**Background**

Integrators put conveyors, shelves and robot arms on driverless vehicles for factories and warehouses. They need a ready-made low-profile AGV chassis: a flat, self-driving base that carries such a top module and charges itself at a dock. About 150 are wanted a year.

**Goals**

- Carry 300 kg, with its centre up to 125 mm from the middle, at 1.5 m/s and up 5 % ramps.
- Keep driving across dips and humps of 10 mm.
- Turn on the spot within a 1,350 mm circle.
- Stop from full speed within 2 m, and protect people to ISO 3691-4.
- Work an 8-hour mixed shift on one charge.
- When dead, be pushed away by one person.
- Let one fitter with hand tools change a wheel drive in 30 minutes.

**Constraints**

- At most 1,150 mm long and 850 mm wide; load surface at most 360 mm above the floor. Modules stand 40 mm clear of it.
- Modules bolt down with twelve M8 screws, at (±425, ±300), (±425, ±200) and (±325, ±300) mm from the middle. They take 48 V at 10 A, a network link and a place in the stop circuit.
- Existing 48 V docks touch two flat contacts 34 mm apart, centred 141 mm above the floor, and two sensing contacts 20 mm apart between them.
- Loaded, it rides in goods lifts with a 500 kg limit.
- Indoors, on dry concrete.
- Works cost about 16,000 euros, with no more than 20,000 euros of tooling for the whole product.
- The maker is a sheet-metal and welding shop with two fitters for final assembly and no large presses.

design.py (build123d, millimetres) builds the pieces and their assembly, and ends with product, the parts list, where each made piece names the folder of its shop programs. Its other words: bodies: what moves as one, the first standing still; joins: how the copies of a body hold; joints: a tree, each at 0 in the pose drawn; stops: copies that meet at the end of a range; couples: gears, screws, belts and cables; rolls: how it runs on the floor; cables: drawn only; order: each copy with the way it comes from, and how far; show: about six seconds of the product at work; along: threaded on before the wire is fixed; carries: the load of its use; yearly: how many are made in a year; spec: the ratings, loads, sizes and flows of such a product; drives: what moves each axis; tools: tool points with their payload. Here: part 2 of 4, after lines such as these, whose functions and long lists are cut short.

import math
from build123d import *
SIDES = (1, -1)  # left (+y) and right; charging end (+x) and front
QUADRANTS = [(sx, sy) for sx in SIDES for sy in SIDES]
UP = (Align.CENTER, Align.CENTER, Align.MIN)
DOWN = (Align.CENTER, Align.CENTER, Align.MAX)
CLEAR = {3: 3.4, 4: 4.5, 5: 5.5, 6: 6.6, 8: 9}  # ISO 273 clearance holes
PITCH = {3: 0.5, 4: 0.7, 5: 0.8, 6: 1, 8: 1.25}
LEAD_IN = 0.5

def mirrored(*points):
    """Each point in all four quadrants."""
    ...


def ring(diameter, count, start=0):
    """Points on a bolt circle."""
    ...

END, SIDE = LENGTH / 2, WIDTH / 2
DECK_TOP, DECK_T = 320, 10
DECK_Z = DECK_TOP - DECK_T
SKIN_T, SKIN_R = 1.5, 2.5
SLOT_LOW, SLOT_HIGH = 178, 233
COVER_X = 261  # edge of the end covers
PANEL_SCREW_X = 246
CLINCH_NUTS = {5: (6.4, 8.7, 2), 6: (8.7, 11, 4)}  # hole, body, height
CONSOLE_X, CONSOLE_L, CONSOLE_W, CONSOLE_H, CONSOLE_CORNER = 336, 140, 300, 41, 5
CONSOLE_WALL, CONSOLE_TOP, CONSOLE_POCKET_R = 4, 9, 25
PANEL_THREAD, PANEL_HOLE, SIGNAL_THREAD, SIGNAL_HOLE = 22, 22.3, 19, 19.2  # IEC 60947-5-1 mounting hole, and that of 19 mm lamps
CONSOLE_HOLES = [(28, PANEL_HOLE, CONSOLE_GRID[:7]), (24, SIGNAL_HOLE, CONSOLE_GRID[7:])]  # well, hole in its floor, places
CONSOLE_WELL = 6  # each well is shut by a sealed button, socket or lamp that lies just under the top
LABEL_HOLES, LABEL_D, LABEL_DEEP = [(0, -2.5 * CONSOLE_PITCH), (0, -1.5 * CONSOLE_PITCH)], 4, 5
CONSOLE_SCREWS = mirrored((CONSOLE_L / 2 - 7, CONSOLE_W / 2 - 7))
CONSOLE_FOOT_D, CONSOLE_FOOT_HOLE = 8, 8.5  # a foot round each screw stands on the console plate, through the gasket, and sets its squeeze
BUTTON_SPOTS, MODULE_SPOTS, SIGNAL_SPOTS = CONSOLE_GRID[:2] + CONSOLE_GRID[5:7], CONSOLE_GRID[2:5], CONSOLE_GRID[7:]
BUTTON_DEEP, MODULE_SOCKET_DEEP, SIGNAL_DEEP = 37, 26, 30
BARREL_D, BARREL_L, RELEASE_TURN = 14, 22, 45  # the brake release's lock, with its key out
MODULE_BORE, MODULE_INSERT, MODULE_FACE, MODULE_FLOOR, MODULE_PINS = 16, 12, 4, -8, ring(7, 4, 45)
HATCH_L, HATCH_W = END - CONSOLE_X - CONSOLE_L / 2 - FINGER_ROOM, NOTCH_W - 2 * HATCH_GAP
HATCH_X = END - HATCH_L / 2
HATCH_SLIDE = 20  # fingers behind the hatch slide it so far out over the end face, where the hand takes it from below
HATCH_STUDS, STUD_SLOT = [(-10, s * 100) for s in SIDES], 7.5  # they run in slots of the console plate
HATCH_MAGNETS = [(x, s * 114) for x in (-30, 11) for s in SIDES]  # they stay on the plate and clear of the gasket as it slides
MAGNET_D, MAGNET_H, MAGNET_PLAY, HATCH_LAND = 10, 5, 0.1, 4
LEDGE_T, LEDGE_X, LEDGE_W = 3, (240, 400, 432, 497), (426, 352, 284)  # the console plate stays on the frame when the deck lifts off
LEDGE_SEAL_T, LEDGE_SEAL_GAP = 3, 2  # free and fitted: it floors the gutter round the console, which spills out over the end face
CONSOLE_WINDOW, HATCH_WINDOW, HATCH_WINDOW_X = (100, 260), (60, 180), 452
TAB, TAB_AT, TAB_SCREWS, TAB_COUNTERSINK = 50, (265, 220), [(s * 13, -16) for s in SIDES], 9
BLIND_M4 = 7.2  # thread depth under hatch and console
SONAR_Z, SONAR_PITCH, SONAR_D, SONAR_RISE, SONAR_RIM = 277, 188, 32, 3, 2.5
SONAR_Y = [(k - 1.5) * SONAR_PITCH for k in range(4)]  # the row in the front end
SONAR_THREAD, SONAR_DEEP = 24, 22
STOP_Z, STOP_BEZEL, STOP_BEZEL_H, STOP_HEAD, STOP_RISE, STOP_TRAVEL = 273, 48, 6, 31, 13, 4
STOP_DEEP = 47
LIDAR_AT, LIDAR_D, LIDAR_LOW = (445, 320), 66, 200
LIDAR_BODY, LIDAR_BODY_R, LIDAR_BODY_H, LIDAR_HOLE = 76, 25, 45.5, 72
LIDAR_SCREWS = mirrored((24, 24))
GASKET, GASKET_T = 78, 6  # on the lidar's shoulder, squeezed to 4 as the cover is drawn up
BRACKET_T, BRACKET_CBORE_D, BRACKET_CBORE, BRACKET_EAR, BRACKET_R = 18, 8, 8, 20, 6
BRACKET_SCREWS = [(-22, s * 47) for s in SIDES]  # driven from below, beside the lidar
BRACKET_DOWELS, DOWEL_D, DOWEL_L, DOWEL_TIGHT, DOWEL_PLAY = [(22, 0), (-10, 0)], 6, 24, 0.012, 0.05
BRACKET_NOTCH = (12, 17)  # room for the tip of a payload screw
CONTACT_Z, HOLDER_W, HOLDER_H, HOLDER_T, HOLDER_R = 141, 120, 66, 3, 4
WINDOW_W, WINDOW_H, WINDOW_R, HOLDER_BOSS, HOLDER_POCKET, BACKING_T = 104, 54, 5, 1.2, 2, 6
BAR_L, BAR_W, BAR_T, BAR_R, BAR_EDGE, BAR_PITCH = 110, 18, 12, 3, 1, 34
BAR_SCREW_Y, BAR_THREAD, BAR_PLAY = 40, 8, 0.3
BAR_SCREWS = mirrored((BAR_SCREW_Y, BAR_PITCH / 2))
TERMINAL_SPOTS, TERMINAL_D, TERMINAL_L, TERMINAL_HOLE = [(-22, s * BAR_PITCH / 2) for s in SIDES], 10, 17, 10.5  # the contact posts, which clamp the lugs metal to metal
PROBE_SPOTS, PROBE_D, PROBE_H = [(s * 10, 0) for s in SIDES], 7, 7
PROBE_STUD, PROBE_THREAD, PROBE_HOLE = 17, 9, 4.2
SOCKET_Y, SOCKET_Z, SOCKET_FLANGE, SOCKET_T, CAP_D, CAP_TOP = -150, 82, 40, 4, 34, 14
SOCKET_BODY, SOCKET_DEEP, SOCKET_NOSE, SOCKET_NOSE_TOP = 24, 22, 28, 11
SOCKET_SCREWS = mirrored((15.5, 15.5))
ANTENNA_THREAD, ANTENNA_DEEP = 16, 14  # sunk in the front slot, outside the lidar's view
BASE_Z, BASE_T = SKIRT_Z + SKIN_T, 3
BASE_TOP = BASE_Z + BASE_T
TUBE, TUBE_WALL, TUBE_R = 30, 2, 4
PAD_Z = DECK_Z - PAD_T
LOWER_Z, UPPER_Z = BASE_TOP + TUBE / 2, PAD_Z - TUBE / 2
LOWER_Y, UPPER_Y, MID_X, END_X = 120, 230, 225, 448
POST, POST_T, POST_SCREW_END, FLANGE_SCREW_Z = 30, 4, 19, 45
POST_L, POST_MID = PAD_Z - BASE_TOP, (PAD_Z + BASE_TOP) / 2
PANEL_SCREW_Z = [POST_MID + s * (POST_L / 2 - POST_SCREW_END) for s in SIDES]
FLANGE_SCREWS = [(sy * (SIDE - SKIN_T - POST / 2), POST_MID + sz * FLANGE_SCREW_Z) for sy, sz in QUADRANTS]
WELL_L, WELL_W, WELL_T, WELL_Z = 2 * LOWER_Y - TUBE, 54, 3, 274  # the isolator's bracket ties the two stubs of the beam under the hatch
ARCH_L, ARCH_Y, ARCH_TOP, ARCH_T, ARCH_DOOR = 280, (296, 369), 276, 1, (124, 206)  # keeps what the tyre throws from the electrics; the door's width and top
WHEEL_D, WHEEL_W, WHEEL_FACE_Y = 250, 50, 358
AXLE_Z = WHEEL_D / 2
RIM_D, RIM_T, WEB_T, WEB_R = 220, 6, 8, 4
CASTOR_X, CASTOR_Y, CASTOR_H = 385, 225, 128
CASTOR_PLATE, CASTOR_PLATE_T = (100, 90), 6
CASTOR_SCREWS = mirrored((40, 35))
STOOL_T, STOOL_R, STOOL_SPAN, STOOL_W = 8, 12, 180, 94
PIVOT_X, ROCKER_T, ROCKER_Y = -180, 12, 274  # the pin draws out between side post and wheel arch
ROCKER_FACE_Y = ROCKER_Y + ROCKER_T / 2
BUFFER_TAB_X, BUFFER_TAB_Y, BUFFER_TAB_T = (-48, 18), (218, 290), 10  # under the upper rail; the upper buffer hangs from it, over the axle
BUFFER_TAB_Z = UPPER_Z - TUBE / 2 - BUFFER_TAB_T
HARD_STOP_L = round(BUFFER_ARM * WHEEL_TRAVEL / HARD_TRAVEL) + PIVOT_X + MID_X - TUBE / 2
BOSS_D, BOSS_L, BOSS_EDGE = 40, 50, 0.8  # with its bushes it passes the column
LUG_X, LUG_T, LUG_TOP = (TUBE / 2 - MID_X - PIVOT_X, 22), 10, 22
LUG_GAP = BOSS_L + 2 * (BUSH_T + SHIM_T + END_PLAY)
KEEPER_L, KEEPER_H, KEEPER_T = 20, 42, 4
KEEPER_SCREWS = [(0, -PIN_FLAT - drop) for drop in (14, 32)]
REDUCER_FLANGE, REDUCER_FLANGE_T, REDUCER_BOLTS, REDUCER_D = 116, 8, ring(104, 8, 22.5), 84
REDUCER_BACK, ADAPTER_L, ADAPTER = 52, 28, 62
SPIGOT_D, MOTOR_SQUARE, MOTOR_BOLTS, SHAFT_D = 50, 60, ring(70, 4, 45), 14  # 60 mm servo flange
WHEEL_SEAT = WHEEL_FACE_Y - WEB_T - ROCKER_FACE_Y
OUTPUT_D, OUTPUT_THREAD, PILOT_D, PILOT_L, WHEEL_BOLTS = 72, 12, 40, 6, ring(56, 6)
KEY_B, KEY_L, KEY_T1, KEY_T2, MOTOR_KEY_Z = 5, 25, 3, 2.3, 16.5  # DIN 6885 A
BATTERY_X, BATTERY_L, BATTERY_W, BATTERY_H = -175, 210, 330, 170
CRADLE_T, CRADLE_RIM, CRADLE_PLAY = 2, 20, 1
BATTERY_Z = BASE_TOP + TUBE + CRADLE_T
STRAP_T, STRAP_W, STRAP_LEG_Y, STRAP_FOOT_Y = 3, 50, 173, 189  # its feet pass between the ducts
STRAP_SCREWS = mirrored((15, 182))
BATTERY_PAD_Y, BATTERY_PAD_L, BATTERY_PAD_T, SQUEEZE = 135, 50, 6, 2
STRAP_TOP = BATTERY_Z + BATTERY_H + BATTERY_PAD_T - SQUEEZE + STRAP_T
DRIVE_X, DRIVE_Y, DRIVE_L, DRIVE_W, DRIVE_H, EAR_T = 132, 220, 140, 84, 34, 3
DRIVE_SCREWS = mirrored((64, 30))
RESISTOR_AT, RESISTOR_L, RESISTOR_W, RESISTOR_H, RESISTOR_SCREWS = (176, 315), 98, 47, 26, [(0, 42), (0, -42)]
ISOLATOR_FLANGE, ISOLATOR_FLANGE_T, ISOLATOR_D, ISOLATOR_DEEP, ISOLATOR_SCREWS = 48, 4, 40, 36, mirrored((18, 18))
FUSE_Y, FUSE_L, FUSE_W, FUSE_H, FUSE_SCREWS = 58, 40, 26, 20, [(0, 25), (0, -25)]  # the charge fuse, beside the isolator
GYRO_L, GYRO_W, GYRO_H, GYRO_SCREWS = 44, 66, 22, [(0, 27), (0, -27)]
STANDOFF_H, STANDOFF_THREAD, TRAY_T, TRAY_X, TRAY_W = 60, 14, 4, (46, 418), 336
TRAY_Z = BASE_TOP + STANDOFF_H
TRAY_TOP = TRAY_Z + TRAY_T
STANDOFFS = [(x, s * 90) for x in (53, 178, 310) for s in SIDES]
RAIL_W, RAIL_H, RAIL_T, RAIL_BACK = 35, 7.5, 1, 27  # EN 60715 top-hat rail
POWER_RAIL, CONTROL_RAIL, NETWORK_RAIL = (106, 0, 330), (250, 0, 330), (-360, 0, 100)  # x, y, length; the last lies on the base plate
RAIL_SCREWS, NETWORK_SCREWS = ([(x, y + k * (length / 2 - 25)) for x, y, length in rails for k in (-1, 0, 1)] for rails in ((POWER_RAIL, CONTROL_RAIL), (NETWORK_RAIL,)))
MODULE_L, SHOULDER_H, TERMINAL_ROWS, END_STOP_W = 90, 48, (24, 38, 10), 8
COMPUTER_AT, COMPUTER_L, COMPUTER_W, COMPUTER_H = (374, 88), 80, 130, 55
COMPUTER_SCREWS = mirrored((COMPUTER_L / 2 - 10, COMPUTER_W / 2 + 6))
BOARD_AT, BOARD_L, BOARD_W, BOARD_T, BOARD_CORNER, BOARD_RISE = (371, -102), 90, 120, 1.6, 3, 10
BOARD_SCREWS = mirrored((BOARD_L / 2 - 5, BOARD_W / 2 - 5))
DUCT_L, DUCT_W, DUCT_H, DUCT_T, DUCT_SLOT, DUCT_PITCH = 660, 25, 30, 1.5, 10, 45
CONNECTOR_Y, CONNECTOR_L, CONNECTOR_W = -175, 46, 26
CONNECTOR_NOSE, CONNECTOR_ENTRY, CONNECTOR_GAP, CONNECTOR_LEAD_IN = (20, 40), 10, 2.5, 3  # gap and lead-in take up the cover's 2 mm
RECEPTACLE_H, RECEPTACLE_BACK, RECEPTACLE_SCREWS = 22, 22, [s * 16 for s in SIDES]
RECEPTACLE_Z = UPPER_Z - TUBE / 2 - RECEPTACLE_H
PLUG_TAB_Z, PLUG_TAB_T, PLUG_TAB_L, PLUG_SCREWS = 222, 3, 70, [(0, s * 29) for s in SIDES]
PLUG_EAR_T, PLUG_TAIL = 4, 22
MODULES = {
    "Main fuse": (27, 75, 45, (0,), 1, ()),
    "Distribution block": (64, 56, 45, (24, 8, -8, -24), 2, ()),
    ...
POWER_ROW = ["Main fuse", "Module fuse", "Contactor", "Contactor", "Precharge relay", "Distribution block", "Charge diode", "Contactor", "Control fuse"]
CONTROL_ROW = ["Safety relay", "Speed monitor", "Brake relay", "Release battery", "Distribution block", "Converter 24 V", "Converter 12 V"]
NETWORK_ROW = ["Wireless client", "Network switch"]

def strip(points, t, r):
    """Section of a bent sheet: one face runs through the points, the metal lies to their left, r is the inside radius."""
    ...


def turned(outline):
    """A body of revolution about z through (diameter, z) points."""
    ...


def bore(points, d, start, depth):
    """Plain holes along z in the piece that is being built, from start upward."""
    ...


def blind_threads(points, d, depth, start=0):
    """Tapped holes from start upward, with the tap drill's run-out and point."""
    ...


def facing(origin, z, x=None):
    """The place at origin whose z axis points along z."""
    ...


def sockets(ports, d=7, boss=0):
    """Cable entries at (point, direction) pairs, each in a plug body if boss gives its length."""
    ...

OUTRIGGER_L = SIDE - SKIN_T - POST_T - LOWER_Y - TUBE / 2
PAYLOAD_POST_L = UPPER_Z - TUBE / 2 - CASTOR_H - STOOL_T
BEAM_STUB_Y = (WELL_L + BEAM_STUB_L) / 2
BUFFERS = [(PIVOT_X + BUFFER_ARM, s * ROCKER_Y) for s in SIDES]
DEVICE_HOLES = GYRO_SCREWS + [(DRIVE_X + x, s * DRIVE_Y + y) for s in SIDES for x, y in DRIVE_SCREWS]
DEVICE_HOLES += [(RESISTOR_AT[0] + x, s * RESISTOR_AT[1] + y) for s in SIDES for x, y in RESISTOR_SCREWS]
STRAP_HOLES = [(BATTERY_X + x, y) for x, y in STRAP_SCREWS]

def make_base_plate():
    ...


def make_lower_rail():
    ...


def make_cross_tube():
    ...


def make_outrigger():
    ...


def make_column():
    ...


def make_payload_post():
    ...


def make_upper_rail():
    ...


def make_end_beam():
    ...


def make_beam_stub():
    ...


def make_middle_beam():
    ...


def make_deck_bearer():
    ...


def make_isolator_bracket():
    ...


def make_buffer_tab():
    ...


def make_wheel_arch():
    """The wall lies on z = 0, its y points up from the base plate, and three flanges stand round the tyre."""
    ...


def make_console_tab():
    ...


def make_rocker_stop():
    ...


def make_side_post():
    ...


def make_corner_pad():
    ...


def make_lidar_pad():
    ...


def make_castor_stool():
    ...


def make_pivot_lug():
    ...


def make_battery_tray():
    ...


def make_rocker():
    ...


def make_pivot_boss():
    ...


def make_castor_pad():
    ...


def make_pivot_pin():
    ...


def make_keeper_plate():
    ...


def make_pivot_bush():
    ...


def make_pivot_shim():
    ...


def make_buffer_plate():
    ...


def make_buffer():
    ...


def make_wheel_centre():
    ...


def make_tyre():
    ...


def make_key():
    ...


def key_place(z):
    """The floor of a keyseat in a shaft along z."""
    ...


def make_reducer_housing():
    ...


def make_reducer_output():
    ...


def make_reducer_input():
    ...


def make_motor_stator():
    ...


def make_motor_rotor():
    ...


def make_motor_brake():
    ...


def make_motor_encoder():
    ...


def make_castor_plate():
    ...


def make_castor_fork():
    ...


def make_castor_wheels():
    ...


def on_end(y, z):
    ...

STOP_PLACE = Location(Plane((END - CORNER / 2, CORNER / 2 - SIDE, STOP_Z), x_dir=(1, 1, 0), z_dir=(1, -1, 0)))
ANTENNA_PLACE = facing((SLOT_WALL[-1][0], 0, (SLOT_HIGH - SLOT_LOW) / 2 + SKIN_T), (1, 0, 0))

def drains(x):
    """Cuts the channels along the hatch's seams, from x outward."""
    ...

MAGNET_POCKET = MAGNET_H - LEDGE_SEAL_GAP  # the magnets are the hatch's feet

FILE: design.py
def make_hatch():
    with BuildPart() as hatch:
        Box(HATCH_L, HATCH_W, DECK_T, align=UP)
        blind_threads(HATCH_STUDS, 4, BLIND_M4)
        bore(HATCH_MAGNETS, MAGNET_D + MAGNET_PLAY, 0, MAGNET_POCKET)
        drains(-HATCH_L)
    return hatch.part


def make_hatch_magnet():
    with BuildPart() as magnet:
        Cylinder(MAGNET_D / 2, MAGNET_H, align=UP)
        chamfer(magnet.edges().filter_by(GeomType.CIRCLE), 0.15)
    return magnet.part


def console_outline():
    with BuildSketch() as plan:
        Rectangle(CONSOLE_L, CONSOLE_W)
        chamfer(plan.vertices(), CONSOLE_CORNER)
    return plan.sketch


def make_console():
    with BuildPart() as console:
        extrude(console_outline(), amount=CONSOLE_H, dir=(0, 0, 1))
        with BuildSketch():
            RectangleRounded(CONSOLE_L - 2 * CONSOLE_WALL, CONSOLE_W - 2 * CONSOLE_WALL, CONSOLE_POCKET_R)
        extrude(amount=CONSOLE_H - CONSOLE_TOP, mode=Mode.SUBTRACT)
        for well, hole, points in CONSOLE_HOLES:
            with Locations(*[(x, y, CONSOLE_H) for x, y in points]):
                CounterBoreHole(hole / 2, well / 2, CONSOLE_WELL)
        bore(LABEL_HOLES, LABEL_D, CONSOLE_H - LABEL_DEEP, LABEL_DEEP)
        with Locations(*CONSOLE_SCREWS):
            Cylinder(CONSOLE_FOOT_D / 2, LEDGE_SEAL_GAP, align=DOWN)
        blind_threads(CONSOLE_SCREWS, 4, BLIND_M4 + LEDGE_SEAL_GAP, -LEDGE_SEAL_GAP)
    return console.part


LEDGE_HOLES = [(CONSOLE_X + x, y) for x, y in CONSOLE_SCREWS]
TAB_HOLES = [(TAB_AT[0] + x, s * (TAB_AT[1] + y)) for s in SIDES for x, y in TAB_SCREWS]


def ledge_outline(ends, widths):
    with BuildSketch() as plan:
        for end, width in zip(ends, widths):
            with Locations((LEDGE_X[0], 0)):
                Rectangle(end - LEDGE_X[0], width, align=(Align.MIN, Align.CENTER))
        fillet(plan.vertices(), 4)
        with Locations((CONSOLE_X, 0)):
            RectangleRounded(*CONSOLE_WINDOW, 10, mode=Mode.SUBTRACT)
        with Locations(*LEDGE_HOLES):
            Circle(CLEAR[4] / 2, mode=Mode.SUBTRACT)
    return plan.sketch


def make_console_plate():
    with BuildPart() as plate:
        with BuildSketch():
            add(ledge_outline(LEDGE_X[1:], LEDGE_W))
            with Locations((HATCH_WINDOW_X, 0)):
                RectangleRounded(*HATCH_WINDOW, 10, mode=Mode.SUBTRACT)
            with Locations(*[(HATCH_X + x + HATCH_SLIDE / 2, y) for x, y in HATCH_STUDS]):
                SlotCenterToCenter(HATCH_SLIDE, STUD_SLOT, mode=Mode.SUBTRACT)
        extrude(amount=LEDGE_T)
        with Locations(*[(x, y, LEDGE_T) for x, y in TAB_HOLES]):
            CounterSinkHole(CLEAR[4] / 2, TAB_COUNTERSINK / 2, counter_sink_angle=90)  # ISO 10642 M4
    return plate.part


def make_console_gasket():
    with BuildPart() as gasket:
        with BuildSketch():
            add(ledge_outline((LEDGE_X[2], END), LEDGE_W[1:]))
            with Locations((CONSOLE_X, 0)):
                RectangleRounded(CONSOLE_L - 2 * CONSOLE_WALL, CONSOLE_W - 2 * CONSOLE_WALL, CONSOLE_POCKET_R, mode=Mode.SUBTRACT)
            with Locations((HATCH_X, 0)):
                RectangleRounded(HATCH_L - 2 * HATCH_LAND, HATCH_W - 2 * HATCH_LAND, 4, mode=Mode.SUBTRACT)
            with Locations(*LEDGE_HOLES):
                Circle(CONSOLE_FOOT_HOLE / 2, mode=Mode.SUBTRACT)
        extrude(amount=LEDGE_SEAL_T)
    return gasket.part


def make_button_body():
    return turned([(0, -BUTTON_DEEP), (20, -BUTTON_DEEP), (20, -16), (PANEL_THREAD, -16), (PANEL_THREAD, 0), (25, 0), (25, 1.4), (23.4, 2.2), (17.2, 2.2), (17.2, -3.4), (0, -3.4)])


def make_button_cap():
    return turned([(0, -0.3), (17, -0.3), (17, 2.2), (16.4, 2.5), (0, 2.5)])


def make_release_switch_body():
    seat = 2.4 - BARREL_L
    return turned([(0, -BUTTON_DEEP), (20, -BUTTON_DEEP), (20, -16), (PANEL_THREAD, -16), (PANEL_THREAD, 0), (25, 0), (25, 1.4), (23.4, 2.2), (BARREL_D + 0.2, 2.2), (BARREL_D + 0.2, seat), (0, seat)])


def make_release_switch_barrel():
    with BuildPart() as barrel:
        with Locations((0, 0, 2.5)):
            Cylinder(BARREL_D / 2, BARREL_L, align=DOWN)
            chamfer(barrel.edges().group_by(Axis.Z)[-1], 0.3)
            Box(2, 8, BARREL_L - 3, align=DOWN, mode=Mode.SUBTRACT)  # way for the key
    return barrel.part


MODULE_SOCKET_PORTS = [((x, y, -MODULE_SOCKET_DEEP), (0, 0, -1)) for x, y in ((4.5, 0), (-4.5, 0), (0, 5.5))]
SIGNAL_PORTS = {name: ((s * 4.5, 0, -SIGNAL_DEEP), (0, 0, -1)) for name, s in (("in", 1), ("out", -1))}


def make_module_socket():
    """The plug's nose goes in, and its release sleeve stays outside, above the console."""
    with BuildPart() as socket:
        add(turned([(0, -MODULE_SOCKET_DEEP), (18, -MODULE_SOCKET_DEEP), (18, -12), (PANEL_THREAD, -12), (PANEL_THREAD, 0), (26, 0), (26, MODULE_FACE - 1), (25, MODULE_FACE), (0, MODULE_FACE)]))
        bore([(0, 0)], MODULE_BORE, MODULE_FLOOR, MODULE_FACE - MODULE_FLOOR)
        bore([(0, 0)], MODULE_BORE + 1, -6, 3)  # groove for the plug's latch
        with Locations((0, 0, MODULE_FLOOR)):
            Cylinder(MODULE_INSERT / 2, -MODULE_FLOOR, align=UP)
            with Locations((0, MODULE_BORE / 2)):  # key
                Box(2, 2, 11, align=UP)
        bore(MODULE_PINS, 1.6, MODULE_FLOOR, -MODULE_FLOOR)
    return socket.part


def make_bridging_plug():
    """Closes the top module's stop loop while no module is fitted. It lies flush with the console, and is drawn by its folding bail."""
    nose, hollow, tip = MODULE_BORE - 0.1, MODULE_INSERT + 0.1, MODULE_FLOOR + 0.5
    bail_z, bail_r, wire = (MODULE_FACE + CONSOLE_WELL) / 2, 11, 1.4
    with BuildPart() as plug:
        add(turned([
            (0, 0.2), (hollow, 0.2), (hollow, tip), (nose - 1, tip), (nose, tip + 0.5), (nose, -5.8), (nose + 0.8, -4), (nose, -3.2), (nose, MODULE_FACE),
            (MODULE_BORE + 1, MODULE_FACE), (MODULE_BORE + 1, CONSOLE_WELL), (0, CONSOLE_WELL),
        ]))
        with Locations((0, MODULE_BORE / 2, MODULE_FLOOR)):  # keyway
            Box(2.2, 2.2, 11.5, align=UP, mode=Mode.SUBTRACT)
        with Locations(*[(x, y, 0.2) for x, y in MODULE_PINS]):
            Cylinder(0.75, 6, align=DOWN)
        with BuildSketch(Plane.XY.offset(bail_z)):
            Circle(bail_r + wire / 2)
            Circle(bail_r - wire / 2, mode=Mode.SUBTRACT)
            split(bisect_by=Plane.XZ)
            Rectangle(2 * bail_r + wire, wire)
        extrude(amount=wire / 2, both=True)
    return plug.part


def make_signal_lamp():
    return turned([(0, -SIGNAL_DEEP), (17, -SIGNAL_DEEP), (17, -14), (SIGNAL_THREAD, -14), (SIGNAL_THREAD, 0), (22, 0), (22, 1.5), (20, 2.5), (17, 2.5), (14, 4), (0, 4)])


def make_sounder():
    with BuildPart() as sounder:
        add(make_signal_lamp())
        bore([(0, 0), *ring(8, 6)], 2, 1, 3)
    return sounder.part


def hexagon_nut(thread, flats, height):
    with BuildPart() as nut:
        with BuildSketch():
            RegularPolygon(flats / 2, 6, major_radius=False)
            Circle(thread / 2, mode=Mode.SUBTRACT)
        extrude(amount=height)
    return nut.part


# ================================================================ Sensors and fittings; z points out of the cover
LIDAR_TOP = PAD_Z - BRACKET_T
LIDAR_PORTS = {name: ((-LIDAR_BODY / 2 - 10, y, z), (-1, 0, 0)) for name, y, z in (("supply", 8, -20), ("field", -8, -20), ("data", 8, -34), ("select", -8, -34), ("dock", 0, -8))}
SONAR_PORTS = {name: ((10 * u, 10 * v, 6 - SONAR_DEEP), (u, v, 0)) for name, u, v in (("out", 1, 0), ("in", -1, 0), ("safe", 0, -1))}
SOCKET_PORTS = {name: ((x, y, -SOCKET_DEEP), (0, 0, -1)) for name, (x, y) in zip(("pilot", "minus", "plus"), ring(14, 3, 90))}


def make_lidar():
    with BuildPart() as lidar:
        with BuildSketch():
            RectangleRounded(LIDAR_BODY, LIDAR_BODY, LIDAR_BODY_R)
        extrude(amount=-LIDAR_BODY_H)
        with Locations((0, 0, -LIDAR_BODY_H)):  # window of the scanning head
            Cone(LIDAR_D / 2 - 1, LIDAR_D / 2, LIDAR_TOP - LIDAR_BODY_H - LIDAR_LOW, align=DOWN)
        fillet(lidar.edges().group_by(Axis.Z)[0], 2)
        bore(LIDAR_SCREWS, 4, -8, 8)
        sockets(LIDAR_PORTS.values(), 8, 10)
    return lidar.part


def bracket_outline():
    with BuildSketch() as plan:
        RectangleRounded(LIDAR_BODY, LIDAR_BODY, LIDAR_BODY_R)
        with Locations((BRACKET_SCREWS[0][0], 0)):
            SlotCenterToCenter(2 * BRACKET_SCREWS[0][1], BRACKET_EAR, rotation=90)
        fillet([v for v in plan.vertices() if v.X < 0 and LIDAR_BODY / 4 < abs(v.Y) < LIDAR_BODY / 2 + 1], BRACKET_R)
        with Locations((-LIDAR_BODY / 2, 0)):
            SlotOverall(2 * BRACKET_NOTCH[1], BRACKET_NOTCH[0], mode=Mode.SUBTRACT)
    return plan.sketch


def make_lidar_bracket():
    with BuildPart() as bracket:
        extrude(bracket_outline(), amount=BRACKET_T, dir=(0, 0, 1))
        with Locations(*[(x, y, BRACKET_T) for x, y in LIDAR_SCREWS]):
            CounterBoreHole(CLEAR[4] / 2, BRACKET_CBORE_D / 2, BRACKET_CBORE)
        bore(BRACKET_SCREWS, CLEAR[6], 0, BRACKET_T)
        with Locations(*[(x, y, BRACKET_T) for x, y in BRACKET_DOWELS]):
            CounterSinkHole(DOWEL_D / 2, DOWEL_D / 2 + LEAD_IN, counter_sink_angle=90)
    return bracket.part


def make_lidar_gasket():
    with BuildPart() as gasket:
        with BuildSketch():
            RectangleRounded(GASKET, GASKET, LIDAR_BODY_R)
            Circle(LIDAR_D / 2 + 0.2, mode=Mode.SUBTRACT)
        extrude(amount=GASKET_T)
    return gasket.part


def make_ultrasonic_sensor():
    with BuildPart() as sensor:
        Cylinder(SONAR_D / 2, SONAR_RISE, align=UP)
        fillet(sensor.edges().group_by(Axis.Z)[-1], 1.2)
        add(turned([(SONAR_D - 2 * SONAR_RIM - gap, SONAR_RISE - deep) for gap, deep in ((0, 0), (0, 0.6), (1.2, 0.6), (1.2, 0))]), mode=Mode.SUBTRACT)  # seam between rim and face
        Cylinder(SONAR_THREAD / 2, 10, align=DOWN)
        Cylinder(10, SONAR_DEEP, align=DOWN)
        sockets(SONAR_PORTS.values(), 5)
    return sensor.part


def make_stop_button_body():
    seat = STOP_BEZEL_H - 0.5 - STOP_TRAVEL
    return turned([(0, -13), (PANEL_THREAD, -13), (PANEL_THREAD, 0), (STOP_BEZEL, 0), (STOP_BEZEL, STOP_BEZEL_H - 2), (STOP_BEZEL - 4, STOP_BEZEL_H), (STOP_HEAD + 0.4, STOP_BEZEL_H), (STOP_HEAD + 0.4, seat), (14.2, seat), (14.2, -11), (0, -11)])


def make_stop_button_head():
    with BuildPart() as head:
        with Locations((0, 0, STOP_RISE)):
            Cylinder(STOP_HEAD / 2, STOP_RISE - STOP_BEZEL_H + 0.5, align=DOWN)
            fillet(head.edges().group_by(Axis.Z)[-1], 2)
            Cylinder(7, STOP_RISE + 5, align=DOWN)
    return head.part


def make_stop_button_contacts():
    with BuildPart() as block:
        with Locations((0, 0, -13)):
            Box(30, 30, 6, align=DOWN)
            with GridLocations(10, 0, 3, 1):
                Box(9.7, 38, STOP_DEEP - 13, align=DOWN)
        sockets([((0, 0, -STOP_DEEP), (0, 0, -1))], 6)
    return block.part


def holder_boss():
    with BuildSketch() as plan:
        RectangleRounded(WINDOW_W - 0.5, WINDOW_H - 0.5, WINDOW_R)
    return plan.sketch


def make_contact_holder():
    with BuildPart() as holder:
        with BuildSketch():
            RectangleRounded(HOLDER_W, HOLDER_H, HOLDER_R)
        extrude(amount=HOLDER_T)
        extrude(holder_boss(), amount=HOLDER_BOSS, dir=(0, 0, -1))
        with BuildSketch(Plane.XY.offset(HOLDER_T)):
            with GridLocations(0, BAR_PITCH, 1, 2):
                RectangleRounded(BAR_L + BAR_PLAY, BAR_W + BAR_PLAY, BAR_R + BAR_PLAY / 2)
        extrude(amount=-HOLDER_POCKET, mode=Mode.SUBTRACT)
        bore(BAR_SCREWS, CLEAR[5], -HOLDER_BOSS, 2 * HOLDER_T)
        bore(TERMINAL_SPOTS, TERMINAL_HOLE, -HOLDER_BOSS, 2 * HOLDER_T)
        bore(PROBE_SPOTS, PROBE_HOLE, -HOLDER_BOSS, 2 * HOLDER_T)
    return holder.part


def make_contact_backing():
    with BuildPart() as backing:
        with BuildSketch():
            RectangleRounded(HOLDER_W, HOLDER_H, HOLDER_R)
        extrude(amount=BACKING_T)
        bore(BAR_SCREWS, CLEAR[6], 0, BACKING_T)
        bore(TERMINAL_SPOTS, TERMINAL_HOLE + 0.5, 0, BACKING_T)
        bore(PROBE_SPOTS, CLEAR[4], 0, BACKING_T)
    return backing.part


BAR_HOLES = [(-BAR_SCREW_Y, 0), (TERMINAL_SPOTS[0][0], 0), (BAR_SCREW_Y, 0)]


def make_charging_bar():
    with BuildPart() as bar:
        with BuildSketch():
            RectangleRounded(BAR_L, BAR_W, BAR_R)
        extrude(amount=BAR_T)
        chamfer(bar.edges().group_by(Axis.Z)[-1], BAR_EDGE)
        blind_threads(BAR_HOLES, 5, BAR_THREAD)
    return bar.part


def make_contact_post():
    return turned([(CLEAR[5], 0), (TERMINAL_D, 0), (TERMINAL_D, TERMINAL_L), (CLEAR[5], TERMINAL_L)])


def make_probe_pin():
    with BuildPart() as pin:
        Cylinder(PROBE_D / 2, PROBE_H, align=UP)
        Cylinder(4 / 2, PROBE_STUD, align=DOWN)
        ends = pin.edges().group_by(Axis.Z)
        chamfer(ends[0] + ends[-1], LEAD_IN)
    return pin.part


POWER_LUG, PROBE_LUG = (5.3, 9.5, 1, 5.6, 22), (4.3, 8, 0.75, 3.3, 17)  # hole, ring, thickness, barrel, reach


def cable_lug(hole, outside, t, barrel, reach):
    with BuildPart() as lug:
        with BuildSketch():
            Circle(outside / 2)
            Rectangle(reach / 2, 0.85 * barrel, align=(Align.MIN, Align.CENTER))
            Circle(hole / 2, mode=Mode.SUBTRACT)
        extrude(amount=t)
        with BuildSketch(Plane.YZ.offset(reach)):
            with Locations((0, barrel / 2 + 0.1)):
                Circle(barrel / 2)
        extrude(amount=-0.62 * reach)
    return lug.part


def make_charging_socket():
    with BuildPart() as socket:
        with BuildSketch():
            RectangleRounded(SOCKET_FLANGE, SOCKET_FLANGE, 4)
        extrude(amount=SOCKET_T)
        Cylinder(SOCKET_NOSE / 2, SOCKET_NOSE_TOP, align=UP)
        Cylinder(SOCKET_BODY / 2, SOCKET_DEEP, align=DOWN)
        bore([(0, 0)], 20, 6, SOCKET_NOSE_TOP)
        bore(ring(11, 3, 90), 3.2, -8, SOCKET_DEEP)  # sleeves for the plug's pins, which no finger enters
        bore(SOCKET_SCREWS, 3, 0, SOCKET_T - 0.4)
        sockets(SOCKET_PORTS.values(), 6)
    return socket.part


def make_socket_cap():
    with BuildPart() as cap:
        with Locations((0, 0, CAP_TOP)):
            Cylinder(CAP_D / 2, CAP_TOP - SOCKET_T - 0.5, align=DOWN)
        fillet(cap.edges().group_by(Axis.Z)[-1], 1)
        bore([(0, 0)], SOCKET_NOSE, 0, SOCKET_NOSE_TOP)
    return cap.part


def make_antenna():
    with BuildPart() as puck:
        Cylinder(23, 12, align=UP)
        fillet(puck.edges().group_by(Axis.Z)[-1], 7)
        Cylinder(ANTENNA_THREAD / 2, ANTENNA_DEEP, align=DOWN)
    return puck.part


# ================================================================ Battery, drives and electronics
BATTERY_PORTS = {name: ((BATTERY_L / 2 + 14, y, 125), (1, 0, 0)) for name, y in (("plus", 56), ("minus", 32), ("data", -40), ("switch", -60))}
DRIVE_COLUMNS = {-46: ("power", "brake", "encoder"), 2: ("speed", "logic", "stop"), 24: ("plus", "can"), 46: ("minus", "resistor")}
DRIVE_PORTS = {name: ((x, y, DRIVE_H + 8), (0, 0, 1)) for x, names in DRIVE_COLUMNS.items() for name, y in zip(names, (-24, 24, 0))}
COMPUTER_PORTS = {name: ((x, -COMPUTER_W / 2 - 8, 26), (0, -1, 0)) for name, x in (("supply", -20), ("serial", 0), ("network", 20))}
ISOLATOR_PORTS = {name: ((x, y, -ISOLATOR_DEEP), (0, 0, -1)) for name, x, y in (("in", 0, 10), ("out", 0, -10), ("charge in", 10, 0), ("charge out", -10, 0))}
FUSE_PORTS = {name: ((-FUSE_W / 2, s * 12, FUSE_H / 2), (-1, 0, 0)) for name, s in (("in", 1), ("out", -1))}
PLUG_SHOULDER = RECEPTACLE_Z - CONNECTOR_GAP - PLUG_TAB_Z
PLUG_ROWS = {6: ("hand minus", "bar plus", "pilot", "antenna"), -6: ("hand plus", "bar minus", "probe 2", "probe 1")}
PLUG_PORTS = {name: ((x, (1.5 - k) * 11, -PLUG_TAIL), (0, 0, -1)) for x, row in PLUG_ROWS.items() for k, name in enumerate(row)}
PLUG_PORTS |= {name: ((x, -CONNECTOR_L / 2, 20), (0, -1, 0)) for name, x in (("sonar", 6), ("stop", -6))} | {"safe": ((CONNECTOR_W / 2, 0, 20), (1, 0, 0))}
RECEPTACLE_ROWS = {15: ("stop", "safe", "release", "sonar", "antenna", "pilot"), 6: ("probe 1", "probe 2", "hand minus", "hand plus", "bar minus", "bar plus")}
RECEPTACLE_PORTS = {name: ((-RECEPTACLE_BACK, (2.5 - k) * 8, z), (-1, 0, 0)) for z, row in RECEPTACLE_ROWS.items() for k, name in enumerate(row)}
RESISTOR_PORT = ((0, 0, RESISTOR_H + 4), (0, 0, 1))
GYRO_PORT = ((GYRO_L / 2 + 8, 0, 13), (1, 0, 0))


def make_battery():
    with BuildPart() as pack:
        Box(BATTERY_L, BATTERY_W, BATTERY_H, align=UP)
        fillet(pack.edges(), 5)
        with Locations(*[(s * 65, 0, BATTERY_H) for s in SIDES]):  # grips
            Box(30, 110, 22, align=DOWN, mode=Mode.SUBTRACT)
            Box(8, 110, 6, align=DOWN)
        sockets(BATTERY_PORTS.values(), 10, 14)
    return pack.part


def make_battery_strap():
    foot, top = STRAP_T, STRAP_TOP - BASE_TOP
    with BuildPart() as strap:
        with BuildSketch(Plane.YZ):
            add(strip([(STRAP_FOOT_Y, foot), (STRAP_LEG_Y, foot), (STRAP_LEG_Y, top), (-STRAP_LEG_Y, top), (-STRAP_LEG_Y, foot), (-STRAP_FOOT_Y, foot)], STRAP_T, STRAP_T))
        extrude(amount=STRAP_W / 2, both=True)
        bore(STRAP_SCREWS, CLEAR[4], 0, STRAP_T)
    return strap.part


def make_battery_pad():
    with BuildPart() as cushion:
        with BuildSketch():
            RectangleRounded(STRAP_W - 2, BATTERY_PAD_L, 5)
        extrude(amount=BATTERY_PAD_T)
    return cushion.part


def make_servo_drive():
    with BuildPart() as drive:
        Box(DRIVE_L, DRIVE_W, EAR_T, align=UP)
        Box(DRIVE_L - 24, DRIVE_W, DRIVE_H, align=UP)
        with Locations((-22, 0, DRIVE_H)):  # cooling slots
            with GridLocations(7, 0, 4, 1):
                Box(3, DRIVE_W - 20, 3, align=DOWN, mode=Mode.SUBTRACT)
        bore(DRIVE_SCREWS, CLEAR[4], 0, EAR_T)
        sockets(DRIVE_PORTS.values(), 9, 8)
    return drive.part


def make_brake_resistor():
    with BuildPart() as resistor:
        Box(RESISTOR_W, RESISTOR_L, EAR_T, align=UP)
        Box(RESISTOR_W - 16, RESISTOR_L - 30, RESISTOR_H, align=UP)
        with Locations(*[(s * (RESISTOR_W / 2 - 8), 0, z) for s in SIDES for z in (8, 14, 20)]):  # ribs
            Box(6, RESISTOR_L - 30, 3, mode=Mode.SUBTRACT)
        bore(RESISTOR_SCREWS, CLEAR[4], 0, EAR_T)
        sockets([RESISTOR_PORT], 7, 4)
    return resistor.part


def make_isolator():
    with BuildPart() as switch:
        with BuildSketch():
            RectangleRounded(ISOLATOR_FLANGE, ISOLATOR_FLANGE, 4)
        extrude(amount=ISOLATOR_FLANGE_T)
        Cylinder(ISOLATOR_D / 2, ISOLATOR_DEEP, align=DOWN)
        bore([(0, 0)], 12.2, 0, ISOLATOR_FLANGE_T)
        bore([(0, 0)], 20.2, -10, 10)
        bore(ISOLATOR_SCREWS, CLEAR[4], 0, ISOLATOR_FLANGE_T)
        sockets(ISOLATOR_PORTS.values())
    return switch.part

def make_isolator_handle():
    with BuildPart() as handle:
        with Locations((0, 0, ISOLATOR_FLANGE_T + 0.1)):
            Cylinder(16, 5, align=UP)
            Cylinder(6, 5 + ISOLATOR_FLANGE_T, align=DOWN)
        with Locations((0, 0, -0.1)):  # contact drum
            Cylinder(10, 9.8, align=DOWN)
        with BuildSketch(Plane.XY.offset(ISOLATOR_FLANGE_T + 5)):
            SlotOverall(38, 10)
        extrude(amount=16)
        with Locations(facing((10, 0, ISOLATOR_FLANGE_T + 13), (0, 1, 0))):  # eye for a padlock
            Cylinder(3, 10, mode=Mode.SUBTRACT)
    return handle.part


def make_charge_fuse():
    with BuildPart() as holder:
        Box(FUSE_W, FUSE_L + 20, EAR_T, align=UP)
        Box(FUSE_W, FUSE_L, FUSE_H, align=UP)
        chamfer(holder.edges().group_by(Axis.Z)[-1], 2)
        bore(FUSE_SCREWS, CLEAR[4], 0, EAR_T)
        sockets(FUSE_PORTS.values())
    return holder.part


def make_cover_plug():
    with BuildPart() as plug:
        with BuildSketch(Plane.XY.offset(-PLUG_TAIL)):
            RectangleRounded(CONNECTOR_W, CONNECTOR_L, 2)
        extrude(amount=PLUG_TAIL + PLUG_SHOULDER)
        with BuildSketch():
            RectangleRounded(CONNECTOR_W, PLUG_TAB_L - 2, 4)
        extrude(amount=PLUG_EAR_T)
        with BuildSketch(Plane.XY.offset(PLUG_SHOULDER)):
            RectangleRounded(*CONNECTOR_NOSE, 4)
        extrude(amount=CONNECTOR_GAP + CONNECTOR_ENTRY)
        chamfer(plug.edges().group_by(Axis.Z)[-1], CONNECTOR_LEAD_IN)
        bore(PLUG_SCREWS, CLEAR[4], 0, PLUG_EAR_T)
        sockets(PLUG_PORTS.values(), 6)
    return plug.part


def make_cover_receptacle():
    """It bears under the beam, and its flange is screwed to the beam's outer face."""
    corner, length = (Align.MAX, Align.CENTER, Align.MIN), CONNECTOR_L + 4
    with BuildPart() as receptacle:
        with Locations((TUBE / 2 + EAR_T, 0, 0)):
            Box(RECEPTACLE_BACK + TUBE / 2 + EAR_T, length, RECEPTACLE_H, align=corner)
            Box(EAR_T, length, RECEPTACLE_H + TUBE / 2 + 7, align=corner)
        with BuildSketch():
            RectangleRounded(*[size + 0.6 for size in CONNECTOR_NOSE], 4)
        extrude(amount=CONNECTOR_ENTRY + CONNECTOR_GAP, mode=Mode.SUBTRACT)
        chamfer(receptacle.faces().sort_by(Axis.Z)[0].inner_wires()[0].edges(), 1)
        with Locations(*[facing((TUBE / 2, y, RECEPTACLE_H + TUBE / 2), (1, 0, 0)) for y in RECEPTACLE_SCREWS]):
            Cylinder(CLEAR[4] / 2, EAR_T, align=UP, mode=Mode.SUBTRACT)
        sockets(RECEPTACLE_PORTS.values(), 5)
    return receptacle.part


def make_gyroscope():
    with BuildPart() as gyro:
        Box(GYRO_L, GYRO_W, EAR_T, align=UP)
        Box(GYRO_L, GYRO_W - 24, GYRO_H, align=UP)
        bore(GYRO_SCREWS, CLEAR[4], 0, EAR_T)
        sockets([GYRO_PORT], 6, 8)
    return gyro.part


def make_computer():
    with BuildPart() as computer:
        Box(COMPUTER_L, COMPUTER_W + 24, EAR_T, align=UP)
        Box(COMPUTER_L, COMPUTER_W, COMPUTER_H, align=UP)
        with Locations((0, 0, COMPUTER_H)):  # fins
            with GridLocations(8, 0, 9, 1):
                Box(5, COMPUTER_W, 12, align=DOWN, mode=Mode.SUBTRACT)
        bore(COMPUTER_SCREWS, CLEAR[4], 0, EAR_T)
        sockets(COMPUTER_PORTS.values(), 8, 8)
    return computer.part


COMPUTER_HOLES = [(COMPUTER_AT[0] + x, COMPUTER_AT[1] + y) for x, y in COMPUTER_SCREWS]
BOARD_HOLES = [(BOARD_AT[0] + x, BOARD_AT[1] + y) for x, y in BOARD_SCREWS]
TRAY_THREADS = {3: BOARD_HOLES, 4: RAIL_SCREWS + COMPUTER_HOLES}


def make_electronics_tray():
    with BuildPart() as tray:
        with BuildSketch():
            with Locations((sum(TRAY_X) / 2, 0)):
                RectangleRounded(TRAY_X[1] - TRAY_X[0], TRAY_W, 8)
            with Locations((POWER_RAIL[0] + MODULE_L / 2 + 27, 0)):  # hand hold and way for air
                RectangleRounded(40, 130, 15, mode=Mode.SUBTRACT)
        extrude(amount=TRAY_T)
        bore(STANDOFFS, CLEAR[6], 0, TRAY_T)
        for d, points in TRAY_THREADS.items():
            bore(points, d, 0, TRAY_T)
    return tray.part


def make_controller_board():
    with BuildPart() as board:
        with BuildSketch():
            RectangleRounded(BOARD_L, BOARD_W, BOARD_CORNER)
        extrude(amount=BOARD_T)
        bore(BOARD_SCREWS, 3.2, 0, BOARD_T)
    return board.part


def din_rail(length):
    with BuildPart() as rail:
        with BuildSketch(Plane.XZ):
            Rectangle(RAIL_BACK, RAIL_H, align=(Align.CENTER, Align.MIN))
            with Locations((0, RAIL_H)):
                Rectangle(RAIL_W, RAIL_T, align=(Align.CENTER, Align.MAX))
                Rectangle(RAIL_BACK - 2 * RAIL_T, RAIL_H - RAIL_T, align=(Align.CENTER, Align.MAX), mode=Mode.SUBTRACT)
        extrude(amount=length / 2, both=True)
        bore([(0, k * (length / 2 - 25)) for k in (-1, 0, 1)], CLEAR[4], 0, RAIL_T)
    return rail.part


def rail_foot(width):
    """Cuts the foot that hooks under both lips of the rail."""
    with Locations((0, 0, RAIL_H)):
        Box(RAIL_W + 0.1, width, RAIL_T + 0.05, align=DOWN, mode=Mode.SUBTRACT)
        Box(RAIL_W - 1.4, width, RAIL_H, align=DOWN, mode=Mode.SUBTRACT)


def module_ports(name):
    """Terminals, named by side (a toward the front, b toward the charging end), column and row; sockets on top, named t."""
    _, height, _, columns, rows, tops = MODULES[name]
    ports = {f"{side}{c + 1}{r + 1}": ((s * MODULE_L / 2, y, z), (s, 0, 0)) for side, s in (("a", -1), ("b", 1)) for c, y in enumerate(columns) for r, z in enumerate(TERMINAL_ROWS[:rows])}
    return ports | {f"t{k + 1}": ((x, 0, height + 6), (0, 0, 1)) for k, x in enumerate(tops)}


def rail_module(name):
    width, height, nose, columns, _, tops = MODULES[name]
    ports = module_ports(name)
    with BuildPart() as module:
        with Locations((0, 0, 3)):
            Box(MODULE_L, width, SHOULDER_H - 3, align=UP)
            Box(nose, width, height - 3, align=UP)
        chamfer(module.edges().filter_by(Axis.Y).group_by(Axis.Z)[-1], 1.5)
        rail_foot(width)
        sockets([p for label, p in ports.items() if label[0] != "t"])
        if tops:
            sockets([p for label, p in ports.items() if label[0] == "t"], 7, 6)
        if nose < MODULE_L:  # terminal screws
            bore([(s * (MODULE_L / 2 - 7), y) for s in SIDES for y in columns], 6, SHOULDER_H - 4, 4)
    return module.part


def make_end_stop():
    with BuildPart() as stop:
        with Locations((0, 0, 3)):
            Box(46, END_STOP_W, 32, align=UP)
        rail_foot(END_STOP_W)
    return stop.part


def make_cable_duct():
    with BuildPart() as duct:
        Box(DUCT_L, DUCT_W, DUCT_H)
        with Locations((0, 0, DUCT_T)):
            Box(DUCT_L, DUCT_W - 2 * DUCT_T, DUCT_H, mode=Mode.SUBTRACT)
        with Locations((0, -DUCT_W / 2, 8)):
            with GridLocations(DUCT_PITCH, 0, 15, 1):
                Box(DUCT_SLOT, 4 * DUCT_T, DUCT_H, mode=Mode.SUBTRACT)
        with Locations(*[facing((s * MID_X, DUCT_W / 2, 0), (0, 1, 0)) for s in SIDES]):
            Cylinder(CLEAR[4] / 2, 4 * DUCT_T, mode=Mode.SUBTRACT)
    return duct.part


# ================================================================ Standard fasteners
def screw(d, length, head, key, deep):
    """A socket screw from its head's (diameter, z) outline, which runs from the shank up to the crown."""
    top, tip = head[-1][1], min(0.12 * d, 0.6)
    with BuildPart() as body:
        add(turned([(0, -length), (d - 2 * tip, -length), (d, tip - length), *head, (0, top)]))
        with BuildSketch(Plane.XY.offset(top)):
            RegularPolygon(key / 2, 6, major_radius=False)
        extrude(amount=-deep, mode=Mode.SUBTRACT)
    return body.part


def cap_screw(d, length):
    head, key = {4: (7, 3), 5: (8.5, 4), 6: (10, 5), 8: (13, 6)}[d]
    return screw(d, length, [(d, 0), (head, 0), (head, 0.9 * d), (head - 0.16 * d, d)], key, 0.55 * d)


def button_screw(d, length):
    head, key, h = {3: (5.7, 2), 4: (7.6, 2.5), 5: (9.5, 3), 6: (10.5, 4)}[d] + (0.55 * d,)
    return screw(d, length, [(d, 0), (head, 0), (head, 0.15 * h), (0.9 * head, 0.4 * h), (0.7 * head, 0.75 * h), (0.47 * head, h)], key, 0.6 * h)


def make_panel_screw():
    return screw(6, 10, [(6, 0), (13.6, 0), (13.6, 1.2), (10.5, 1.2), (9, 2.3), (7, 3), (5, 3.3)], 4, 2)


def countersunk_screw(d, length):
    return screw(d, length, [(d, -0.62 * d), (2.24 * d, 0)], 0.625 * d, 0.4 * d)


def tapping_screw():
    with BuildPart() as body:
        add(turned([(0, -9.5), (0.8, -9.5), (4.2, -6.1), (4.2, 0), (8, 0), (8, 2), (5.2, 3.5), (0, 3.5)]))
        with Locations((0, 0, 3.5)):
            with PolarLocations(0, 2, angular_range=180):
                Box(4, 1, 2, align=DOWN, mode=Mode.SUBTRACT)
    return body.part


def clinch_nut(d):
    shank, body, height = CLINCH_NUTS[d]
    return turned([(d, -0.9), (shank, -0.9), (shank, 0), (body, 0), (body, height), (d, height)])


def make_probe_nut():
    with BuildPart() as nut:
        add(hexagon_nut(4, 7, 3.2))
        add(turned([(4, 3.2), (6.6, 3.2), (5.6, 5), (4, 5)]))  # nylon insert
    return nut.part


def make_dowel():
    with BuildPart() as dowel:
        Cylinder((DOWEL_D + DOWEL_TIGHT) / 2, DOWEL_L, align=UP)
        chamfer(dowel.edges().filter_by(GeomType.CIRCLE), 0.6)
    return dowel.part


WASHERS = {3: (3.2, 7, 0.5), 5: (5.3, 10, 1)}  # ISO 7089
HEAVY_WASHERS = {4: (4.3, 12, 1.6), 5: (5.3, 15, 2)}  # DIN 7349


def washer(d, series=WASHERS):
    hole, outside, t = series[d]
    return turned([(hole, 0), (outside, 0), (outside, t), (hole, t)])


def hexagon_post(flats, length):
    with BuildPart() as post:
        Cylinder(0.59 * flats, length, align=UP)
        chamfer(post.edges().filter_by(GeomType.CIRCLE), 0.08 * flats)
        with BuildSketch():
            RegularPolygon(flats / 2, 6, major_radius=False, rotation=30)
        extrude(amount=length, mode=Mode.INTERSECT)
    return post.part


def make_tray_standoff():
    with BuildPart() as post:
        add(hexagon_post(10, STANDOFF_H))
        for start in (0, STANDOFF_H - STANDOFF_THREAD):
            bore([(0, 0)], 6, start, STANDOFF_THREAD)
    return post.part


def make_board_standoff():
    undercut = 1.5 * PITCH[3]
    with BuildPart() as post:
        add(hexagon_post(5.5, BOARD_RISE))
        bore([(0, 0)], 3, BOARD_RISE - 6, 6)
        Cylinder(3 / 2 - 0.65 * PITCH[3], undercut, align=DOWN)
        with Locations((0, 0, -undercut)):
            Cylinder(3 / 2, 6 - undercut, align=DOWN)
        chamfer(post.edges().group_by(Axis.Z)[0], 0.6 * PITCH[3])
    return post.part


# ================================================================ Places
def at(points, z=0, turn=(0, 0, 0)):
    return [Location((x, y, z), turn) for x, y in points]


def each(parents, *places):
    """Every place on every parent."""
    return [parent * place for parent in parents for place in places]


def lift(z, turn=(0, 0, 0)):
    return Location((0, 0, z), turn)


OVER = (180, 0, 0)
ENDS = [Rot(0, 0, 0), Rot(0, 0, 180)]  # charging end and front; left and right
along_x = lambda x, y, z: facing((x, y, z), (1, 0, 0))
along_y = lambda x, y, z: facing((x, y, z), (0, 1, 0))
outward = lambda s, x, y, z: facing((x, s * y, z), (0, s, 0), (-s, 0, 0))  # y is up on both sides
upright_plate = lambda x, y, t: facing((x, y + t / 2, AXLE_Z), (0, -1, 0))

COLUMNS = [Location((x, y, (LOWER_Z + UPPER_Z) / 2), (0, 0, 0 if y > 0 else 180)) for x, y in mirrored((MID_X, UPPER_Y), (END_X, LOWER_Y))]
POSTS = [facing((sx * COVER_X, sy * (SIDE - SKIN_T), POST_MID), (0, 0, sx * sy), (-sx, 0, 0)) for sx, sy in QUADRANTS]
LUGS = [upright_plate(PIVOT_X, s * (ROCKER_Y + k * (LUG_GAP + LUG_T) / 2), LUG_T) for s in SIDES for k in SIDES]
PINS = [outward(s, PIVOT_X, ROCKER_Y + LUG_GAP / 2 + LUG_T, AXLE_Z) for s in SIDES]
BOSSES = [outward(s, PIVOT_X, ROCKER_Y - BOSS_L / 2, AXLE_Z) for s in SIDES]
HUBS = [outward(s, 0, ROCKER_FACE_Y, AXLE_Z) for s in SIDES]
MOTORS = each(HUBS, lift(-REDUCER_BACK))
BUFFER_TABS = [Location((0, s * ROCKER_Y, BUFFER_TAB_Z + BUFFER_TAB_T / 2), turn) for s, turn in zip(SIDES, ((0, 0, 0), OVER))]
UPPER_BUFFERS = [(0, s * ROCKER_Y) for s in SIDES]
BUFFER_PLACES = at(BUFFERS, BASE_TOP) + at(UPPER_BUFFERS, BUFFER_TAB_Z, OVER)
CASTORS = at(mirrored((CASTOR_X, CASTOR_Y)), CASTOR_H)  # 1 and 2 on the frame, 3 and 4 on the rockers
LIDARS = each(ENDS, Location((*LIDAR_AT, LIDAR_TOP), (0, 0, 45)))
SONARS = each(ENDS, *[on_end(y, SONAR_Z) for y in SONAR_Y])
STOPS = each(ENDS, STOP_PLACE)
HOLDER, SOCKET, ANTENNA = on_end(0, CONTACT_Z), on_end(SOCKET_Y, SOCKET_Z), ENDS[1] * lift(SLOT_LOW - SKIN_T) * ANTENNA_PLACE
BEHIND = -SKIN_T - BACKING_T  # back of the contact backing
TERMINALS = each([HOLDER], *at(TERMINAL_SPOTS, HOLDER_T - HOLDER_POCKET, (180, 0, 180)))
POWER_LUGS = each(TERMINALS, lift(TERMINAL_L))
PROBE_LUGS = each([HOLDER], *at(PROBE_SPOTS, BEHIND, (180, 0, 90)))
BUTTONS, MODULE_SOCKETS, SIGNALS = (each([Pos(CONSOLE_X, 0, DECK_Z + CONSOLE_H - CONSOLE_WELL)], *at(spots)) for spots in (BUTTON_SPOTS, MODULE_SPOTS, SIGNAL_SPOTS))
HATCH, ISOLATOR, CHARGE_FUSE = Pos(HATCH_X, 0, DECK_Z), Pos(END_X, 0, WELL_Z), Pos(END_X, FUSE_Y, WELL_Z)
COVER_PLUGS, RECEPTACLES = (each(ENDS, Pos(END_X, CONNECTOR_Y, z)) for z in (PLUG_TAB_Z, RECEPTACLE_Z))
RESISTORS = at([(RESISTOR_AT[0], s * RESISTOR_AT[1]) for s in SIDES], BASE_TOP)
COVER_FIXINGS = each(ENDS, *[facing((COVER_X - POST_T, y, z), (-1, 0, 0)) for y, z in FLANGE_SCREWS])
BATTERY, GYRO = Pos(BATTERY_X, 0, BATTERY_Z), Pos(0, 0, BASE_TOP)
DRIVES = at([(DRIVE_X, s * DRIVE_Y) for s in SIDES], BASE_TOP)
COMPUTER, BOARD = Pos(*COMPUTER_AT, TRAY_TOP), Pos(*BOARD_AT, TRAY_TOP + BOARD_RISE)

ON_RAIL, END_STOPS, RAIL_ROWS = {name: [] for name in MODULES}, [], []
for (rail_x, rail_y, _), row, level in ((POWER_RAIL, POWER_ROW, TRAY_TOP), (CONTROL_RAIL, CONTROL_ROW, TRAY_TOP), (NETWORK_RAIL, NETWORK_ROW, BASE_TOP)):
    edge = rail_y + sum(MODULES[name][0] for name in row) / 2
    END_STOPS += at([(rail_x, rail_y + s * (edge - rail_y + END_STOP_W / 2)) for s in SIDES], level)
    RAIL_ROWS.append([])
    for name in row:
        ON_RAIL[name].append(Pos(rail_x, edge - MODULES[name][0] / 2, level))
        RAIL_ROWS[-1].append(f"{name}-{len(ON_RAIL[name])}")
        edge -= MODULES[name][0]


def world(place, point):
    return list((place * Pos(point)).position)


def heading(place, way):
    return [b - a for a, b in zip(world(place, (0, 0, 0)), world(place, way))]


def copies(piece, places):
    return [place * piece for place in places]


if __name__ == "__main__":
    assembly = Compound(children=[
        Pos(0, 0, BASE_Z) * make_base_plate(),  # Base plate-1
        *copies(make_lower_rail(), [along_x(0, s * LOWER_Y, LOWER_Z) for s in SIDES]),  # Lower rail
        *copies(make_cross_tube(), [along_y(x, 0, LOWER_Z) for x in (END_X, MID_X, -MID_X, -END_X)]),  # Cross tube
        *copies(make_outrigger(), [along_y(x, y, LOWER_Z) for x, y in mirrored((MID_X, LOWER_Y + (TUBE + OUTRIGGER_L) / 2))]),  # Outrigger
        *copies(make_column(), COLUMNS),  # Column
        *copies(make_castor_stool(), CASTORS[:2]),  # Castor stool
        *copies(make_payload_post(), at([(CASTOR_X, s * UPPER_Y) for s in SIDES], CASTOR_H + STOOL_T + PAYLOAD_POST_L / 2)),  # Payload post
        *copies(make_upper_rail(), [along_x(0, s * UPPER_Y, UPPER_Z) for s in SIDES]),  # Upper rail
        ENDS[1] * along_y(END_X, 0, UPPER_Z) * make_end_beam(),  # End beam-1
        *copies(make_beam_stub(), [along_y(END_X, s * BEAM_STUB_Y, UPPER_Z) for s in SIDES]),  # Beam stub
        along_y(0, 0, UPPER_Z) * make_middle_beam(),  # Middle beam-1
        Pos(0, 0, PAD_Z) * make_deck_bearer(),  # Deck bearer-1
        ISOLATOR * make_isolator_bracket(),  # Isolator bracket-1
        *copies(make_buffer_tab(), BUFFER_TABS),  # Buffer tab
        *copies(make_wheel_arch(), [outward(s, 0, ARCH_Y[0], BASE_TOP) for s in SIDES]),  # Wheel arch
        *copies(make_console_tab(), [Pos(TAB_AT[0], s * TAB_AT[1], PAD_Z) * turn for s, turn in zip(SIDES, ENDS)]),  # Console tab
        *copies(make_side_post(), POSTS),  # Side post
        *copies(clinch_nut(6), each(POSTS, *[along_y(COVER_X - PANEL_SCREW_X, POST_T, z - POST_MID) for z in PANEL_SCREW_Z])),  # Post nut
        *copies(make_lidar_pad(), each(ENDS, lift(PAD_Z))),  # Lidar pad
        *copies(make_corner_pad(), each(ENDS, lift(PAD_Z))),  # Corner pad
        *copies(make_pivot_lug(), LUGS),  # Pivot lug
        Pos(BATTERY_X, 0, BATTERY_Z - CRADLE_T) * make_battery_tray(),  # Battery tray-1
        *copies(make_rocker_stop(), at([(TUBE / 2 - MID_X + HARD_STOP_L / 2, s * ROCKER_Y) for s in SIDES], BASE_TOP)),  # Rocker stop
        *copies(make_buffer_plate(), BUFFER_PLACES),  # Buffer plate
        *copies(make_buffer(), BUFFER_PLACES),  # Buffer
        *copies(cap_screw(6, 16), at(UPPER_BUFFERS, BUFFER_TAB_Z + BUFFER_TAB_T)),  # Buffer screw
        *copies(button_screw(6, 10), at(BUFFERS + STANDOFFS, BASE_Z, OVER)),  # Base screw
        *copies(make_rocker(), [upright_plate(PIVOT_X, s * ROCKER_Y, ROCKER_T) for s in SIDES]),  # Rocker
        *copies(make_pivot_boss(), BOSSES),  # Pivot boss
        *copies(make_castor_pad(), [castor * turn for castor, turn in zip(CASTORS[2:], ENDS)]),  # Castor pad
        *copies(make_pivot_bush(), each(BOSSES, lift(BOSS_L), lift(0, OVER))),  # Pivot bush
        *copies(make_pivot_shim(), each(PINS, lift(-LUG_T, OVER), lift(-LUG_T - LUG_GAP))),  # Pivot shim
        *copies(make_pivot_pin(), PINS),  # Pivot pin
        *copies(make_keeper_plate(), PINS),  # Keeper plate
        *copies(cap_screw(6, 12), each(PINS, *at(KEEPER_SCREWS, KEEPER_T))),  # Keeper screw
        *copies(make_castor_plate(), CASTORS),  # Castor plate
        *copies(make_castor_fork(), CASTORS),  # Castor fork
        *copies(make_castor_wheels(), CASTORS),  # Castor wheels
        *copies(cap_screw(8, 16), each(CASTORS, *at(CASTOR_SCREWS, -CASTOR_PLATE_T, OVER))),  # Castor screw
        *copies(make_reducer_housing(), HUBS),  # Reducer housing
        *copies(make_reducer_output(), HUBS),  # Reducer output
        *copies(make_reducer_input(), HUBS),  # Reducer input
        *copies(make_key(), each(MOTORS, key_place(MOTOR_KEY_Z))),  # Key
        *copies(cap_screw(5, 16), each(HUBS, *at(REDUCER_BOLTS, REDUCER_FLANGE_T))),  # Reducer screw
        *copies(make_motor_stator(), MOTORS),  # Motor stator
        *copies(make_motor_rotor(), MOTORS),  # Motor rotor
        *copies(make_motor_brake(), MOTORS),  # Motor brake
        *copies(make_motor_encoder(), MOTORS),  # Motor encoder
        *copies(cap_screw(5, 16), each(MOTORS, *at(MOTOR_BOLTS, -8, OVER))),  # Motor screw
        *copies(make_wheel_centre(), each(HUBS, lift(WHEEL_SEAT))),  # Wheel centre
        *copies(make_tyre(), each(HUBS, lift(WHEEL_SEAT + WEB_T - WHEEL_W / 2))),  # Tyre
        *copies(cap_screw(6, 16), each(HUBS, *at(WHEEL_BOLTS, WHEEL_SEAT + WEB_T))),  # Wheel screw
        BATTERY * make_battery(),  # Battery-1
        *copies(make_battery_pad(), at([(BATTERY_X, s * BATTERY_PAD_Y) for s in SIDES], STRAP_TOP - STRAP_T - BATTERY_PAD_T)),  # Battery pad
        Pos(BATTERY_X, 0, BASE_TOP) * make_battery_strap(),  # Battery strap-1
        *copies(cap_screw(4, 8), at(STRAP_HOLES, BASE_TOP + STRAP_T)),  # Strap screw
        GYRO * make_gyroscope(),  # Gyroscope-1
        *copies(make_servo_drive(), DRIVES),  # Servo drive
        *copies(make_brake_resistor(), RESISTORS),  # Brake resistor
        *copies(cap_screw(4, 8), at(DEVICE_HOLES, BASE_TOP + EAR_T) + at(COMPUTER_HOLES, TRAY_TOP + EAR_T)),  # Device screw
        *copies(make_tray_standoff(), at(STANDOFFS, BASE_TOP)),  # Tray standoff
        Pos(0, 0, TRAY_Z) * make_electronics_tray(),  # Electronics tray-1
        *copies(button_screw(6, 10), at(STANDOFFS, TRAY_TOP)),  # Tray screw
        Pos(*POWER_RAIL[:2], TRAY_TOP) * din_rail(POWER_RAIL[2]),  # Power rail-1
        Pos(*CONTROL_RAIL[:2], TRAY_TOP) * din_rail(CONTROL_RAIL[2]),  # Control rail-1
        Pos(*NETWORK_RAIL[:2], BASE_TOP) * din_rail(NETWORK_RAIL[2]),  # Network rail-1
        *copies(button_screw(4, 6), at(RAIL_SCREWS, TRAY_TOP + RAIL_T) + at(NETWORK_SCREWS, BASE_TOP + RAIL_T)),  # Rail screw
